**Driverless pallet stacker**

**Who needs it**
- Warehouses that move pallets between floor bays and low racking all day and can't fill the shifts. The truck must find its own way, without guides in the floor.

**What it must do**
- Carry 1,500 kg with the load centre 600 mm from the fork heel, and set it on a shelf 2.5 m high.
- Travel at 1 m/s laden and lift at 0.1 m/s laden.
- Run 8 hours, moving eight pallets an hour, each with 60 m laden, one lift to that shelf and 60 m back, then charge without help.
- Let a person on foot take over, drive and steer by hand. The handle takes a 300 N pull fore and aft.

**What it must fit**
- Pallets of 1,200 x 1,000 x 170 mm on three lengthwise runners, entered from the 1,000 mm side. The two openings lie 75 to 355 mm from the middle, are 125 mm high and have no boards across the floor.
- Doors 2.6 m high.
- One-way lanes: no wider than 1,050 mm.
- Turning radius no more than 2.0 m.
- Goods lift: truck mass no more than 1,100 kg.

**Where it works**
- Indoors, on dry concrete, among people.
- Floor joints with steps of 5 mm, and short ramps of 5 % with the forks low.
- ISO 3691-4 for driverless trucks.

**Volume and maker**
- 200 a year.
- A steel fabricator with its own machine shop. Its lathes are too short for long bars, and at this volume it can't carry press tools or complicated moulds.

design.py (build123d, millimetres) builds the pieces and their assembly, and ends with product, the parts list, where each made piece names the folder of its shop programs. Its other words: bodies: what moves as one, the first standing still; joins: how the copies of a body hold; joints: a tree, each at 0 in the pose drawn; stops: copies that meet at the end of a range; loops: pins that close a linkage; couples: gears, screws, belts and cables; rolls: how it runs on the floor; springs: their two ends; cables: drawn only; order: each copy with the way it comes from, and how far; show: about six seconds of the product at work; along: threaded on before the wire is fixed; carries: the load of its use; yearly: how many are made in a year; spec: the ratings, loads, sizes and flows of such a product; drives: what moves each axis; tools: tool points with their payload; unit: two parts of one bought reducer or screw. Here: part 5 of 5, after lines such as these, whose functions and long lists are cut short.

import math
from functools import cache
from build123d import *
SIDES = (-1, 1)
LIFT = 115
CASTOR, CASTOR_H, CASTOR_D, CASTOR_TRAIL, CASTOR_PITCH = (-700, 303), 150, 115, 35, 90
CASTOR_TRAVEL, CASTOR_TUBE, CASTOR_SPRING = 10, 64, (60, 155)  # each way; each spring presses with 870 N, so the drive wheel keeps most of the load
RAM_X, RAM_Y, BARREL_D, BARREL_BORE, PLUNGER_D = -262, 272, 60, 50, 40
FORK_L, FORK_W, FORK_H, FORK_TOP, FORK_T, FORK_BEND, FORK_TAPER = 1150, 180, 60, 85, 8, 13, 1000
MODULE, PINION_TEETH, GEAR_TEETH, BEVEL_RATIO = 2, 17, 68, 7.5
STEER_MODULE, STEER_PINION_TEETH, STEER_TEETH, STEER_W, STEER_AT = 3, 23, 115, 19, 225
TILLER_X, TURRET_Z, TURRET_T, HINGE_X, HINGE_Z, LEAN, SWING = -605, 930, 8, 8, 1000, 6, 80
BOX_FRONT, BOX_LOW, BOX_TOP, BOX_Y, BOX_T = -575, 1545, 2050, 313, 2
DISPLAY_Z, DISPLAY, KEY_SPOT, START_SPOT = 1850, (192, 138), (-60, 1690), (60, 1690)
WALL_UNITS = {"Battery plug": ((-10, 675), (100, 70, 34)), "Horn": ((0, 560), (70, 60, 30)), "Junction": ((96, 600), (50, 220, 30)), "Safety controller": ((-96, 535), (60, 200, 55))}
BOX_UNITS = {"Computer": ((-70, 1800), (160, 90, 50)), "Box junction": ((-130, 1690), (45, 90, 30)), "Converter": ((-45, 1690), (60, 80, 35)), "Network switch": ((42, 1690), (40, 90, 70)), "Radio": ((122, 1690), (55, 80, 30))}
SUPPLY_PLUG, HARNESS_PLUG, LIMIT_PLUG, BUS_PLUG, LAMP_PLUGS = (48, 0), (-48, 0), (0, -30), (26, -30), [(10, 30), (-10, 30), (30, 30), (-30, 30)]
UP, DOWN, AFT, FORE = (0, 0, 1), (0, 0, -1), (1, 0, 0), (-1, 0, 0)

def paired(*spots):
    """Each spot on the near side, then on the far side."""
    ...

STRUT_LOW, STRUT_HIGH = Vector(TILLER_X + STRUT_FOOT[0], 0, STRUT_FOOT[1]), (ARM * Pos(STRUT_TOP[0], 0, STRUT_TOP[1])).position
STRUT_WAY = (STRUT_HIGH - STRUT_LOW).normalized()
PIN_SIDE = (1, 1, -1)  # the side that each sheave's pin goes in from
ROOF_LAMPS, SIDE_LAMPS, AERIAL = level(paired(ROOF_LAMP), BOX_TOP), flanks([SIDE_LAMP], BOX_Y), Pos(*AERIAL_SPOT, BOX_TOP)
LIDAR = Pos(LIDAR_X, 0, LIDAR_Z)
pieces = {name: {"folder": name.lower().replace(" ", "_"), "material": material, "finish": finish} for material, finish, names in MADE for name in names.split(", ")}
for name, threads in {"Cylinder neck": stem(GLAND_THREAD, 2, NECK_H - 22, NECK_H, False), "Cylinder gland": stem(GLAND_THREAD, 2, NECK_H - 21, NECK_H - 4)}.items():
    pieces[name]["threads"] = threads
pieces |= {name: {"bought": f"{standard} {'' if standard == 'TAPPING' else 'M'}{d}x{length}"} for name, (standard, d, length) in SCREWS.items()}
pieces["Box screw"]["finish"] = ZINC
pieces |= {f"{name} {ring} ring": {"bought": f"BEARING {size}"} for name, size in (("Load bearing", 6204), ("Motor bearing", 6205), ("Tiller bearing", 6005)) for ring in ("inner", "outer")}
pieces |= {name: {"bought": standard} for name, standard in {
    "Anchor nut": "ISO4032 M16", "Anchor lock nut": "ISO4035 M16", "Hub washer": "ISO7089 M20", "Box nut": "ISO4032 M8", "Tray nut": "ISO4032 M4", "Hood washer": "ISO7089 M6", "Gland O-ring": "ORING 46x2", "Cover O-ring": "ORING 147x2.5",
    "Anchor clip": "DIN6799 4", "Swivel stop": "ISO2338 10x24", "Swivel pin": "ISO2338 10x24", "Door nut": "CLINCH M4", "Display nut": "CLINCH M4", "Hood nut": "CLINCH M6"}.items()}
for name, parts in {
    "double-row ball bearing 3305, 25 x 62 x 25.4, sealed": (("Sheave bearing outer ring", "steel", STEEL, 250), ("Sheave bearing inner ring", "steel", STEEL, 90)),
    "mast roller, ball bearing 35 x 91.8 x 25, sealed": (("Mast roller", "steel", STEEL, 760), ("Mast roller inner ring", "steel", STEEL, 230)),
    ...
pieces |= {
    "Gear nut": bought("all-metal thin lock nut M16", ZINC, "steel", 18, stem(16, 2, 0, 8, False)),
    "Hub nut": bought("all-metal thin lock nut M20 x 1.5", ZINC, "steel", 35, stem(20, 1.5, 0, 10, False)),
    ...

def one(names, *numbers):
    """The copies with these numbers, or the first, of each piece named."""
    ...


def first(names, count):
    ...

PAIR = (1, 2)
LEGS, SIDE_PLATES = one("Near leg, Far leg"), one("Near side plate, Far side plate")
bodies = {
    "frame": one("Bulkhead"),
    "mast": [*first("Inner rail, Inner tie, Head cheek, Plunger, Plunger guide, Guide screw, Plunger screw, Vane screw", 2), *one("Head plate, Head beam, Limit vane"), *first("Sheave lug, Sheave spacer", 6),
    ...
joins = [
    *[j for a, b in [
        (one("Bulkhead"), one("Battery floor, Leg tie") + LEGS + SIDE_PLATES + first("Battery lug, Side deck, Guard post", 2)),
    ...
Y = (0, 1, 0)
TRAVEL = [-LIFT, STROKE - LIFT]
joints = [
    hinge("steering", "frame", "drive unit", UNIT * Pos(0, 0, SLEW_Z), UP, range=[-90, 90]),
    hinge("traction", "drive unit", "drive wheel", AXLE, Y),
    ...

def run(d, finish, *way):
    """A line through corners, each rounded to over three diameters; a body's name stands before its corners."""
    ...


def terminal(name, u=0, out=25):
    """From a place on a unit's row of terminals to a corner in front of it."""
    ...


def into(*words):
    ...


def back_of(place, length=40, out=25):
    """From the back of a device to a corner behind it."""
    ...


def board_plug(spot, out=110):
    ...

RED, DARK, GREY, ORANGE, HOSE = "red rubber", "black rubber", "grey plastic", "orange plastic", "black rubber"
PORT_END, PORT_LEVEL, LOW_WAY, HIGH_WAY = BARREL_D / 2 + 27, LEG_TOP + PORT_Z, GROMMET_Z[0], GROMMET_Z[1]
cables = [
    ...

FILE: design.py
    *[run(5, GREY, *terminal("Computer", u, 60), *end) for u, end in ((-20, [(BOX_FRONT + out, 0, DISPLAY_Z) for out in (60, 30)]), (20, into("Network switch", 0, 40)), (60, board_plug(BUS_PLUG)[::-1]))],
    run(5, GREY, *terminal("Network switch", -15, 25), *into("Radio", -15, 65)),
    run(5, DARK, *terminal("Radio", 15, 120), *back_of(AERIAL)[::-1]),
    run(6, DARK, *terminal("Network switch", 15, 80), *back_of(LIDAR * Pos(0, 3, 0), 0, 260)[::-1]),
]


def put(copies, way=None, travel=None, **more):
    return {"put": copies, **({"from": list(way), "travel": travel} if way else {}), **more}


def group(name, *steps):
    return {"group": name, "steps": [s for step in steps for s in (step if isinstance(step, list) else [step])]}


def sides(names, travel, count=1):
    """The near copies from the near side, then the far ones from the far side."""
    return [put(one(names, *range(1 + k * count, 1 + (k + 1) * count)), (0, s, 0), travel) for k, s in enumerate(SIDES)]


NEAR, FAR = (0, -1, 0), Y
ARM_UP, ARM_FORE, ARM_AFT = [Vector(way).rotate(Axis.Y, -LEAN) for way in (UP, FORE, AFT)]


def rings(name, *numbers):
    return one(f"{name} outer ring, {name} inner ring", *numbers)


def rollers_on(near, far):
    """Rollers, circlips and thrust rollers go on the stubs of each side."""
    return [step for numbers, way in ((near, NEAR), (far, FAR)) for step in (
        *[put(one("Mast roller, Mast roller inner ring", k), way, 40) for k in numbers], put(one("Roller circlip", *numbers), way, 15), put(one("Thrust roller", *numbers), way, 20))]


def anchors_on(*numbers):
    return [*[group(f"anchor {k}", put(one("Chain anchor", k)), put(one("Anchor lock nut", k), DOWN, 60), put(one("Anchor pin", k), FAR, 30), put(one("Anchor clip", k), FORE, 20)) for k in numbers],
            *[put([f"@anchor {k}"], UP, 60) for k in numbers], put(one("Anchor nut", *numbers), DOWN, 40)]


def switch_on(k, way):
    back = [-w for w in way]
    return [group(f"switch {k}", put(one("Proximity switch", k)), put(one("Proximity nut", 2 * k - 1), way, 45)), put([f"@switch {k}"], way, 60), put(one("Proximity nut", 2 * k), back, 45)]


def by_door(copies, off, rise):
    """Through the open door of the control box."""
    return put(copies, path=[list(off), [0, 0, rise], [-300, 0, 0]])


def rocker_steps(k):
    a, b, out = 2 * k - 1, 2 * k, (NEAR, FAR)[k - 1]
    return [*[group(f"load roller {r}", put(one("Load roller", r)), put(rings("Load bearing", 2 * r - 1), NEAR, 20), put(rings("Load bearing", 2 * r), FAR, 20)) for r in (a, b)],
            group(f"rocker {k}", put(one("Rocker", a)), put(one("Load axle", 3 * k - 2, 3 * k), FAR, 50), put(one("Roller shim", 2 * a - 1, 2 * b - 1), FAR, 110), put([f"@load roller {a}"], FAR, 110), put([f"@load roller {b}"], FAR, 110),
                  put(one("Roller shim", 2 * a, 2 * b), FAR, 40), put(one("Rocker", b), FAR, 40), put(one("Rocker set screw", 3 * a - 1, 3 * b - 1), FORE, 20), put(one("Rocker set screw", 3 * a, 3 * b), AFT, 20)),
            put(one("Pivot bush", a), NEAR, 25), put(one("Pivot bush", b), FAR, 25), put([f"@rocker {k}"], DOWN, 70), put(one("Load axle", 3 * k - 1), out, 150), put(one("Rocker set screw", 3 * a - 2, 3 * b - 2), UP, 20)]


def cylinder_steps(k):
    return [group(f"barrel {k}", put(one("Cylinder tube", k)), put(one("Cylinder base", k), DOWN, 20), put(one("Cylinder neck", k), UP, 20)),
            group(f"plunger {k}", put(one("Plunger", k)), put(one("Plunger guide", k), DOWN, 20), put(one("Guide screw", k), DOWN, 60)),
            group(f"gland {k}", put(one("Cylinder gland", k)), put(one("Rod seal", k), UP, 30), put(one("Wiper", k), UP, 15), put(one("Gland O-ring", k), DOWN, 30)),
            group(f"cylinder {k}", put([f"@barrel {k}"]), put([f"@plunger {k}"], UP, 1450), put([f"@gland {k}"], UP, 300), put(one("Bleed screw", k), (FAR, NEAR)[k - 1], 15)),
            put([f"@cylinder {k}"], UP, 2000)]


order = group(
    "all",
    group("chassis", put(one("Bulkhead")), put(one("Battery floor"), FORE, 50), put(one("Battery wall"), FORE, 50), put(first("Battery lug", 2), UP, 300), put(first("Drive web", 2), FORE, 50), put(one("Drive plate"), FORE, 50),
          sides("Drive wing, Castor plate", 250), put(first("Bridge leg", 2), FORE, 300), put(LEGS, AFT, 50), put(one("Leg tie"), DOWN, 50), put(one("Scanner bracket"), AFT, 50), put(one("Leg cheek", 1, 3), NEAR, 30), put(one("Leg cheek", 2, 4), FAR, 30),
          put(first("Mast pad", 2), UP, 50), put(first("Outer rail", 2), UP, 50), put(first("Leg gusset", 2), AFT, 30), put(first("Guard post", 2), UP, 100), put(one("Mast tie"), FORE, 150), put(one("Mast shelf"), UP, 50), put(one("Limit lug"), DOWN, 20), sides("Box link", 30),
          put(one("Near side plate"), NEAR, 150), put(one("Far side plate"), FAR, 150), put(first("Side deck", 2), UP, 30), put(first("Hood tab", 2), FORE, 60), put(one("Skirt"), FORE, 250), sides("Bumper deck", 500)),
    put(["@chassis"]), rocker_steps(1), rocker_steps(2),
    *[put(one("Castor top, Castor spring, Castor slider, Castor fork, Castor wheel", k), DOWN, 330) for k in PAIR], put(first("Castor screw", 8), DOWN, 30),
    put(first("Steering stop", 2), UP, 60), put(one("Plate grommet"), UP, 25), put(one(", ".join(WALL_UNITS)), FORE, 60), put(first("Wall unit screw", 8), FORE, 20),
    group("power panel", put(one("Power panel")), put(one("Traction controller, Steering drive, Main fuse") + first("Main contactor", 2), FORE, 30), put(first("Power unit screw", 12), FORE, 20)), put(["@power panel"], FORE, 450), put(first("Panel screw", 4), FORE, 20),
    put(one("Pump unit"), FORE, 450), put(first("Pump screw", 4), FORE, 20), put(one("Hose fitting", 4), FORE, 30),

    group("wheel shaft", put(one("Wheel shaft")), put(one("Inner cone"), NEAR, 115), put(one("Crown shim"), FAR, 70), put(one("Crown key"), FORE, 15), put(one("Crown wheel"), FAR, 50), put(one("Crown washer"), FAR, 25), put(one("Outer cone"), FAR, 25)),
    group("case cover", put(one("Case cover")), put(one("Outer cup"), NEAR, 25), put(one("Cover O-ring"), NEAR, 15), put(one("Oil plug"), FAR, 20)),
    group("bearing sleeve", put(one("Bearing sleeve")), put(one("Bevel bearing outer ring", 1), DOWN, 20), put(one("Bevel bearing outer ring", 2), UP, 20)),
    group("bevel shaft", put(one("Bevel pinion")), put(one("Pinion shim"), UP, 110), put(one("Bevel bearing inner ring", 1), UP, 110), put(one("Bevel spacer"), UP, 100), put(["@bearing sleeve"], UP, 110),
          put(one("Bevel bearing inner ring", 2), UP, 70), put(one("Gear key"), NEAR, 15)),
    group("gear pan", put(one("Gear pan")), put(one("Case O-ring"), DOWN, 10), put(one("Pan dowel, Diamond pin"), UP, 20), put(one("Oil plug", 2), FAR, 20)),
    group("rotor", put(one("Motor shaft")), put(one("Rotor"), UP, 230), put(rings("Motor bearing", 1), DOWN, 110), put(rings("Motor bearing", 2), UP, 100)),
    group("stator", put(one("Motor housing")), put(one("Stator"), UP, 170), put(one("Stator pin"), AFT, 20)),
    group("motor", put(one("Lower shield")), put(one("Motor seal"), DOWN, 15), put(["@rotor"], UP, 130), put(one("Pinion key"), FAR, 15), put(one("Motor pinion"), DOWN, 35), put(one("Pinion circlip"), DOWN, 10),
          put(["@stator"], UP, 260), put(first("Lower shield screw", 4), DOWN, 40), put(one("Bearing spring"), UP, 90), put(one("Upper shield"), UP, 100), put(first("Upper shield screw", 4), UP, 35),
          put(one("Brake key"), FAR, 15), put(one("Brake disc"), UP, 70), put(one("Brake circlip"), UP, 50), put(one("Brake body"), UP, 70), put(first("Brake screw", 3), UP, 60), put(one("Encoder hub"), UP, 20), put(one("Encoder body"), UP, 25), put(first("Encoder screw", 2), UP, 15)),
    group("drive unit", put(one("Gear case")), put(one("Shaft seal"), NEAR, 20), put(one("Inner cup"), FAR, 90), put(["@wheel shaft"], FAR, 180),
          put(["@case cover"], FAR, 30), put(first("Cover screw", 6), FAR, 25), put(["@bevel shaft"], UP, 100), put(one("Hub key"), FORE, 15), put(one("Wheel hub"), NEAR, 90), put(one("Hub washer"), NEAR, 25), put(one("Hub nut"), NEAR, 25),
          put(one("Drive rim, Drive tyre"), NEAR, 90), put(first("Wheel screw", 5), NEAR, 40), put(one("Case dowel"), UP, 20), put(["@gear pan"], UP, 60), put(first("Pan screw", 4), UP, 70), put(one("Drive gear"), UP, 60), put(one("Gear nut"), UP, 20),
          put(one("Pan O-ring"), UP, 20), put(one("Steering gear"), UP, 20), put(first("Steering gear screw", 6), UP, 45), put(one("Breather"), UP, 20), put(one("Steering pin"), UP, 25), put(one("Slewing spacer"), UP, 20), put(one("Slewing inner ring, Slewing outer ring"), UP, 20),
          put(["@motor"], UP, 110), put(first("Motor screw", 8), UP, 90)),
    switch_on(1, UP),
    put(["@drive unit"], DOWN, 650), put(first("Slewing screw", 8), UP, 45), 
    put(one("Steering motor, Steering motor shaft"), UP, 100), put(first("Servo screw", 4), UP, 30), put(one("Steering pinion"), DOWN, 40), put(one("Pinion washer"), DOWN, 15), put(one("Pinion screw"), DOWN, 25),

    cylinder_steps(1), cylinder_steps(2), put(first("Cylinder screw", 2), DOWN, 80), 
    put(one("Port plug"), path=[[0, -20, 0], [0, 0, -150]]), put(one("Hose fitting", 3), path=[[0, 20, 0], [0, 0, -150]]), *[put(one("Hose fitting", k), path=[[0, -s * 80, 0], [300, 0, 0]]) for k, s in enumerate(SIDES, 1)],
    put(one("Height encoder"), UP, 50), put(first("Wire encoder screw", 2), UP, 20), anchors_on(1, 2), switch_on(2, NEAR),
    group("carriage frame", put(one("Carriage face")), put(one("Switch plate"), FORE, 20), put(first("Fork", 2), AFT, 30), put(first("Outer rib, Carriage side", 2), DOWN, 700), put(one("Anchor plate"), FORE, 200), put(first("Fork nose", 2), DOWN, 50),
          put(one("Roller stub", 5, 6), NEAR, 20), put(one("Roller stub", 7, 8), FAR, 20)),
    group("carriage", put(["@carriage frame"]), rollers_on((5, 6), (7, 8)), anchors_on(3, 4), put(first("Photo switch", 3), AFT, 55), put(first("Photo switch nut", 3), FORE, 50),
          put(one("Pallet camera"), UP, 30), put(first("Camera screw", 2), UP, 20), put(one("Wire eye"), DOWN, 20)),
    group("mast frame", put(one("Head plate")), put(first("Inner rail", 2), DOWN, 30), put(first("Head cheek", 2), DOWN, 30), put(one("Head beam"), FORE, 80), put(first("Sheave lug", 6), DOWN, 30), put(first("Inner tie", 2), FORE, 30),
          put(one("Roller stub", 1, 2), NEAR, 20), put(one("Roller stub", 3, 4), FAR, 20)),
    *[group(f"sheave {k}", put(one("Sheave", k)), put(rings("Sheave bearing", k), (0, s, 0), 35), put(one("Sheave spacer", 2 * k - 1), (0, -s, 0), 10), put(one("Sheave spacer", 2 * k), (0, s, 0), 10))
      for k, s in enumerate(PIN_SIDE, 1)],
    *[group(f"sheave pin {k}", put(one("Sheave pin", k)), put(one("Sheave dowel", k), (0, s, 0), 20)) for k, s in enumerate(PIN_SIDE, 1)],
    group("inner mast", put(["@mast frame"]), rollers_on((1, 2), (3, 4)), *[put([f"@sheave {k}"], DOWN, 110) for k in (1, 2, 3)],
          *[step for k, s in enumerate(PIN_SIDE, 1) for step in (put([f"@sheave pin {k}"], (0, s, 0), 62), put(one("Sheave circlip", k), (0, -s, 0), 10))], put(["@carriage"], DOWN, 750)),
    put(["@inner mast"], UP, 2000), put(first("Plunger screw", 2), UP, 45), put(one("Limit vane"), path=[[-5, 0, 0], [0, 0, 700], [-500, 0, 0]]), put(first("Vane screw", 2), AFT, 30),

    put(one("Battery"), UP, 790), group("clamp", put(one("Battery clamp")), put(one("Battery pad"), DOWN, 10)), put(["@clamp"], UP, 260), put(first("Clamp screw", 2), UP, 25), put(first("Bulkhead grommet", 3), AFT, 15), put(one("Hose grommet"), FORE, 15), put(one("Deck grommet"), UP, 15),
    put(first("Safety scanner", 2), UP, 110), put(one("Safety scanner", 3), path=[[0, 0, 20], [1300, 0, 0]]), put(first("Scanner screw", 6), DOWN, 25), put(one("Contact edge"), DOWN, 60), put(first("Edge screw", 8), UP, 25), put(one("Charging plate"), FAR, 20), put(first("Charging screw", 2), FAR, 25),
    group("tiller post", put(one("Tiller post")), put(rings("Tiller bearing", 1), DOWN, 20), put(rings("Tiller bearing", 2), UP, 20), put(first("Swivel stop", 2), UP, 25), put(one("Bridge top"), DOWN, 20), put(first("Post screw", 4), DOWN, 30),
          group("spindle", put(one("Tiller spindle")), put(one("Swivel pin"), DOWN, 25)), put(["@spindle"], UP, 140), put(one("Spindle circlip"), DOWN, 35), put(one("Angle sensor ring"), DOWN, 25), put(one("Angle sensor"), DOWN, 35), put(first("Sensor screw", 2), DOWN, 20)),
    put(["@tiller post"], UP, 60), put(first("Bridge screw", 4), UP, 25), group("hood back", put(one("Hood back")), put(first("Hood nut", 2), DOWN, 10)), put(["@hood back"], path=[[-3, 0, 0], [0, 0, 200]]), put(first("Hood back screw", 2), FORE, 20),
    group("turret frame", put(one("Turret base")), put(first("Turret cheek", 2), UP, 20)),
    group("arm frame", put(one("Arm side", 1)), put(first("Arm strip", 2), FAR, 20), put(one("Arm side", 2), FAR, 20)),
    put(["@turret frame"], UP, 20), put(first("Turret screw", 2), UP, 100), sides("Tiller bush", 15), put(one("Tiller switch"), NEAR, 25),
    group("arm", put(["@arm frame"]), put(one("Gas spring tube, Gas spring rod"), tuple(-STRUT_WAY), 220), put(one("Strut pin", 2), FAR, 70)), put(["@arm"], ARM_UP, 100),
    put(one("Tiller pin"), FAR, 75), put(one("Tiller circlip"), NEAR, 10), put(one("Strut pin", 1), FAR, 70), sides("Tiller boot", 50), sides("Boot screw", 75, 2),
    group("front shell", put(one("Front shell")), put(first("Tiller button", 3), ARM_FORE, 25), put(first("Button nut", 3), ARM_AFT, 45)), put(["@front shell"], ARM_FORE, 40), put(first("Head screw", 4), ARM_FORE, 40),
    group("back shell", put(one("Back shell")), sides("Throttle", 25), put(one("Belly switch"), ARM_UP, 35),
          put(one("Belly ring"), path=[list(ARM_UP * -25), list(ARM_FORE * 60)]), *[put(one("Throttle ring", k), path=[[0, -s * 12, 0], list(ARM_FORE * 60)]) for k, s in enumerate(SIDES, 1)]),
    put(["@back shell"], ARM_AFT, 80), put(one("Head screw", 5, 6, 7, 8), ARM_AFT, 25), put(first("Grip screw", 4), ARM_AFT, 30),
    group("hood", put(one("Hood")), put(one("Stop button", 3), UP, 50), put(one("Panel nut", 10), DOWN, 45)), sides("Hood cushion", 10), put(["@hood"], FORE, 780),
    *[step for name in ("Hood washer", "Hood screw") for step in (*sides(name, 25), put(one(name, 3, 4), UP, 25))], put(one("Mast guard"), FORE, 30), put(first("Guard screw", 6), FORE, 20),

    group("box floor", put(one("Box floor")), put(first("Door nut", 3), AFT, 10)), group("box roof", put(one("Box roof")), put(one("Door nut", 4, 5, 6), AFT, 10)),
    group("box frame", put(one("Box side", 1)), put(one("Box back"), FAR, 20), put(["@box floor"], DOWN, 20), put(["@box roof"], UP, 20), put(one("Box side", 2), FAR, 20), put(one("Scanner post"), UP, 20), put(one("Scanner plate"), UP, 20)),
    group("tray", put(one("Box tray")), put(one(", ".join(BOX_UNITS)), FORE, 20), put(first("Box unit screw", 12), FORE, 15), put(first("Standoff", 4), FORE, 15), put(one("Control board"), FORE, 15), put(first("Board screw", 4), FORE, 15)),
    group("door", put(one("Box door")), put(first("Display nut", 4), AFT, 10), put(one("Display, Key switch, Start button"), FORE, 50), put(first("Display screw", 4), FORE, 20), put(first("Panel nut", 2), AFT, 45)),
    group("control box", put(["@box frame"]), put(first("Grommet", 4), AFT, 15), by_door(one("Grommet", 5), (0, 0, -20), -150), sides("Stop button, Side lamp", 50), 
          *[by_door(one("Panel nut", k), (0, -s * 45, 0), rise) for k, s, rise in ((3, -1, 100), (4, 1, 100), (7, -1, -100), (8, 1, -100))],
          put(first("Roof lamp", 2) + one("Aerial"), UP, 50), by_door(one("Panel nut", 5, 6, 9), (0, 0, -45), -100), put(["@tray"], FORE, 300), put(first("Tray screw", 4), FORE, 15), put(first("Tray nut", 4), AFT, 15),
          put(one("Navigation scanner"), UP, 20), put(first("Lidar screw", 3), DOWN, 20), put(one("Scanner cowl"), UP, 115), put(first("Cowl screw", 2), DOWN, 25)),
    put(["@control box"], FORE, 150), *[put(one("Box shim", *pair), path=[[-40, 0, 0], [0, s * 60, 0]]) for pair, s in (((1, 2), -1), ((3, 4), 1))],
    sides("Box screw", 25, 2), *[by_door(one("Box nut", *pair), (0, -s * 15, 0), 100) for pair, s in (((1, 2), -1), ((3, 4), 1))], put(["@door"], FORE, 60), put(first("Door screw", 6), FORE, 15),
    put(one("Plastic pallet"), AFT, 1200), put(one("Wooden pallet"), UP, 20), put(one("Cartons"), UP, 20),
)["steps"]

GEARING = BEVEL_RATIO * GEAR_TEETH / PINION_TEETH
product = {
    "name": "Driverless pallet stacker",
    "yearly": 200,
    "pieces": pieces,
    "bodies": bodies,
    "joins": joins,
    "joints": joints,
    "stops": [{"joint": "mast", "at": TRAVEL[0], "between": ["Inner rail-1", "Mast pad-1"]}, {"joint": "mast", "at": TRAVEL[1], "between": ["Plunger guide-1", "Cylinder gland-1"]},
              *[{"joint": "tiller", "at": at, "between": ["Arm side-1", "Strut pin-1"]} for at in (0, SWING)],
              *[{"joint": "tiller swivel", "at": s * 90, "between": ["Swivel pin-1", f"Swivel stop-{k}"]} for k, s in enumerate(SIDES, 1)],
              *[{"joint": f"castor travel {k}", "at": s * CASTOR_TRAVEL, "between": one("Castor slider, Castor top", k)} for k in PAIR for s in SIDES]],
    "springs": [{"copy": f"Castor spring-{k}", "from": [f"castor slider {k}", [x, y, CASTOR_H + CASTOR_SPRING[0]]], "to": ["frame", [x, y, CASTOR_H + CASTOR_SPRING[1]]]} for k, (x, y) in enumerate(paired(CASTOR), 1)],
    "loops": [{"between": ["spring tube", "tiller"], "at": list(STRUT_HIGH), "axis": list(Y)}],
    "couples": [{"follows": "bevel shaft", "drive": "traction", "ratio": BEVEL_RATIO, "between": ["Bevel pinion-1", "Crown wheel-1"], "unit": True},
                {"follows": "rotor", "drive": "bevel shaft", "ratio": -GEAR_TEETH / PINION_TEETH, "between": ["Motor pinion-1", "Drive gear-1"]},
                {"follows": "steering pinion", "drive": "steering", "ratio": -STEER_TEETH / STEER_PINION_TEETH, "between": ["Steering pinion-1", "Steering gear-1"]},
                {"follows": "carriage", "drive": "mast", "ratio": 1, "cable": True}],
    "rolls": {"along": list(AFT), "wheels": [["traction", "Drive tyre-1"], *[[f"load roller {k}", f"Load roller-{k}"] for k in range(1, 5)], *[[f"castor wheel {k}", f"Castor wheel-{k}"] for k in PAIR]], "driven_by": "traction"},
    "drives": [{"joint": "traction", "by": ["Stator-1", "Rotor-1"], "rated": 135, "peak": 380, "speed": 3000 * 6 / GEARING, "brake": True},
               {"joint": "steering", "by": ["Steering motor-1", "Steering motor shaft-1"], "rated": 230, "peak": 600, "speed": 60},
               {"joint": "mast", "by": ["Cylinder tube-1", "Plunger-1"], "rated": 37000, "peak": 40000, "speed": 58, "brake": True}],  # both plungers, at 148 and 160 bar; they only push, weight lowers them, and the check valve is the brake
    "tools": [{"on": "Fork-1", "at": [600, 0, FORK_TOP + 2 * LIFT], "payload_kg": 1500}],
    "carries": [{"on": ["Fork-1", "Fork-2"], "newtons": 14700}],
    "cables": cables,
    "order": order,
    "show": [{"move": {"traction": -500}, "seconds": 1.5}, {"move": {"steering": 60}, "seconds": 0.8}, {"move": {"steering": 0}, "seconds": 0.7}, {"move": {"mast": 900}, "seconds": 2},
             {"move": {"traction": 0}, "seconds": 1.2}, {"move": {"mast": 0}, "seconds": 1.5}, {"move": {"tiller": 50, "tiller swivel": 30}, "seconds": 0.8}, {"move": {"tiller": 0, "tiller swivel": 0}, "seconds": 0.6}],
    "spec": {"grams": 850000, "volts": 24, "run_hours": 8,
             "flows": [{"of": "oil", "bar": 160, "in": [RAM_X, RAM_Y + PORT_END - 3, PORT_LEVEL], "out": [RAM_X, RAM_Y - PORT_END + 3, PORT_LEVEL], "bore": 7}]},  # through the far cylinder's foot, on to the near one
}
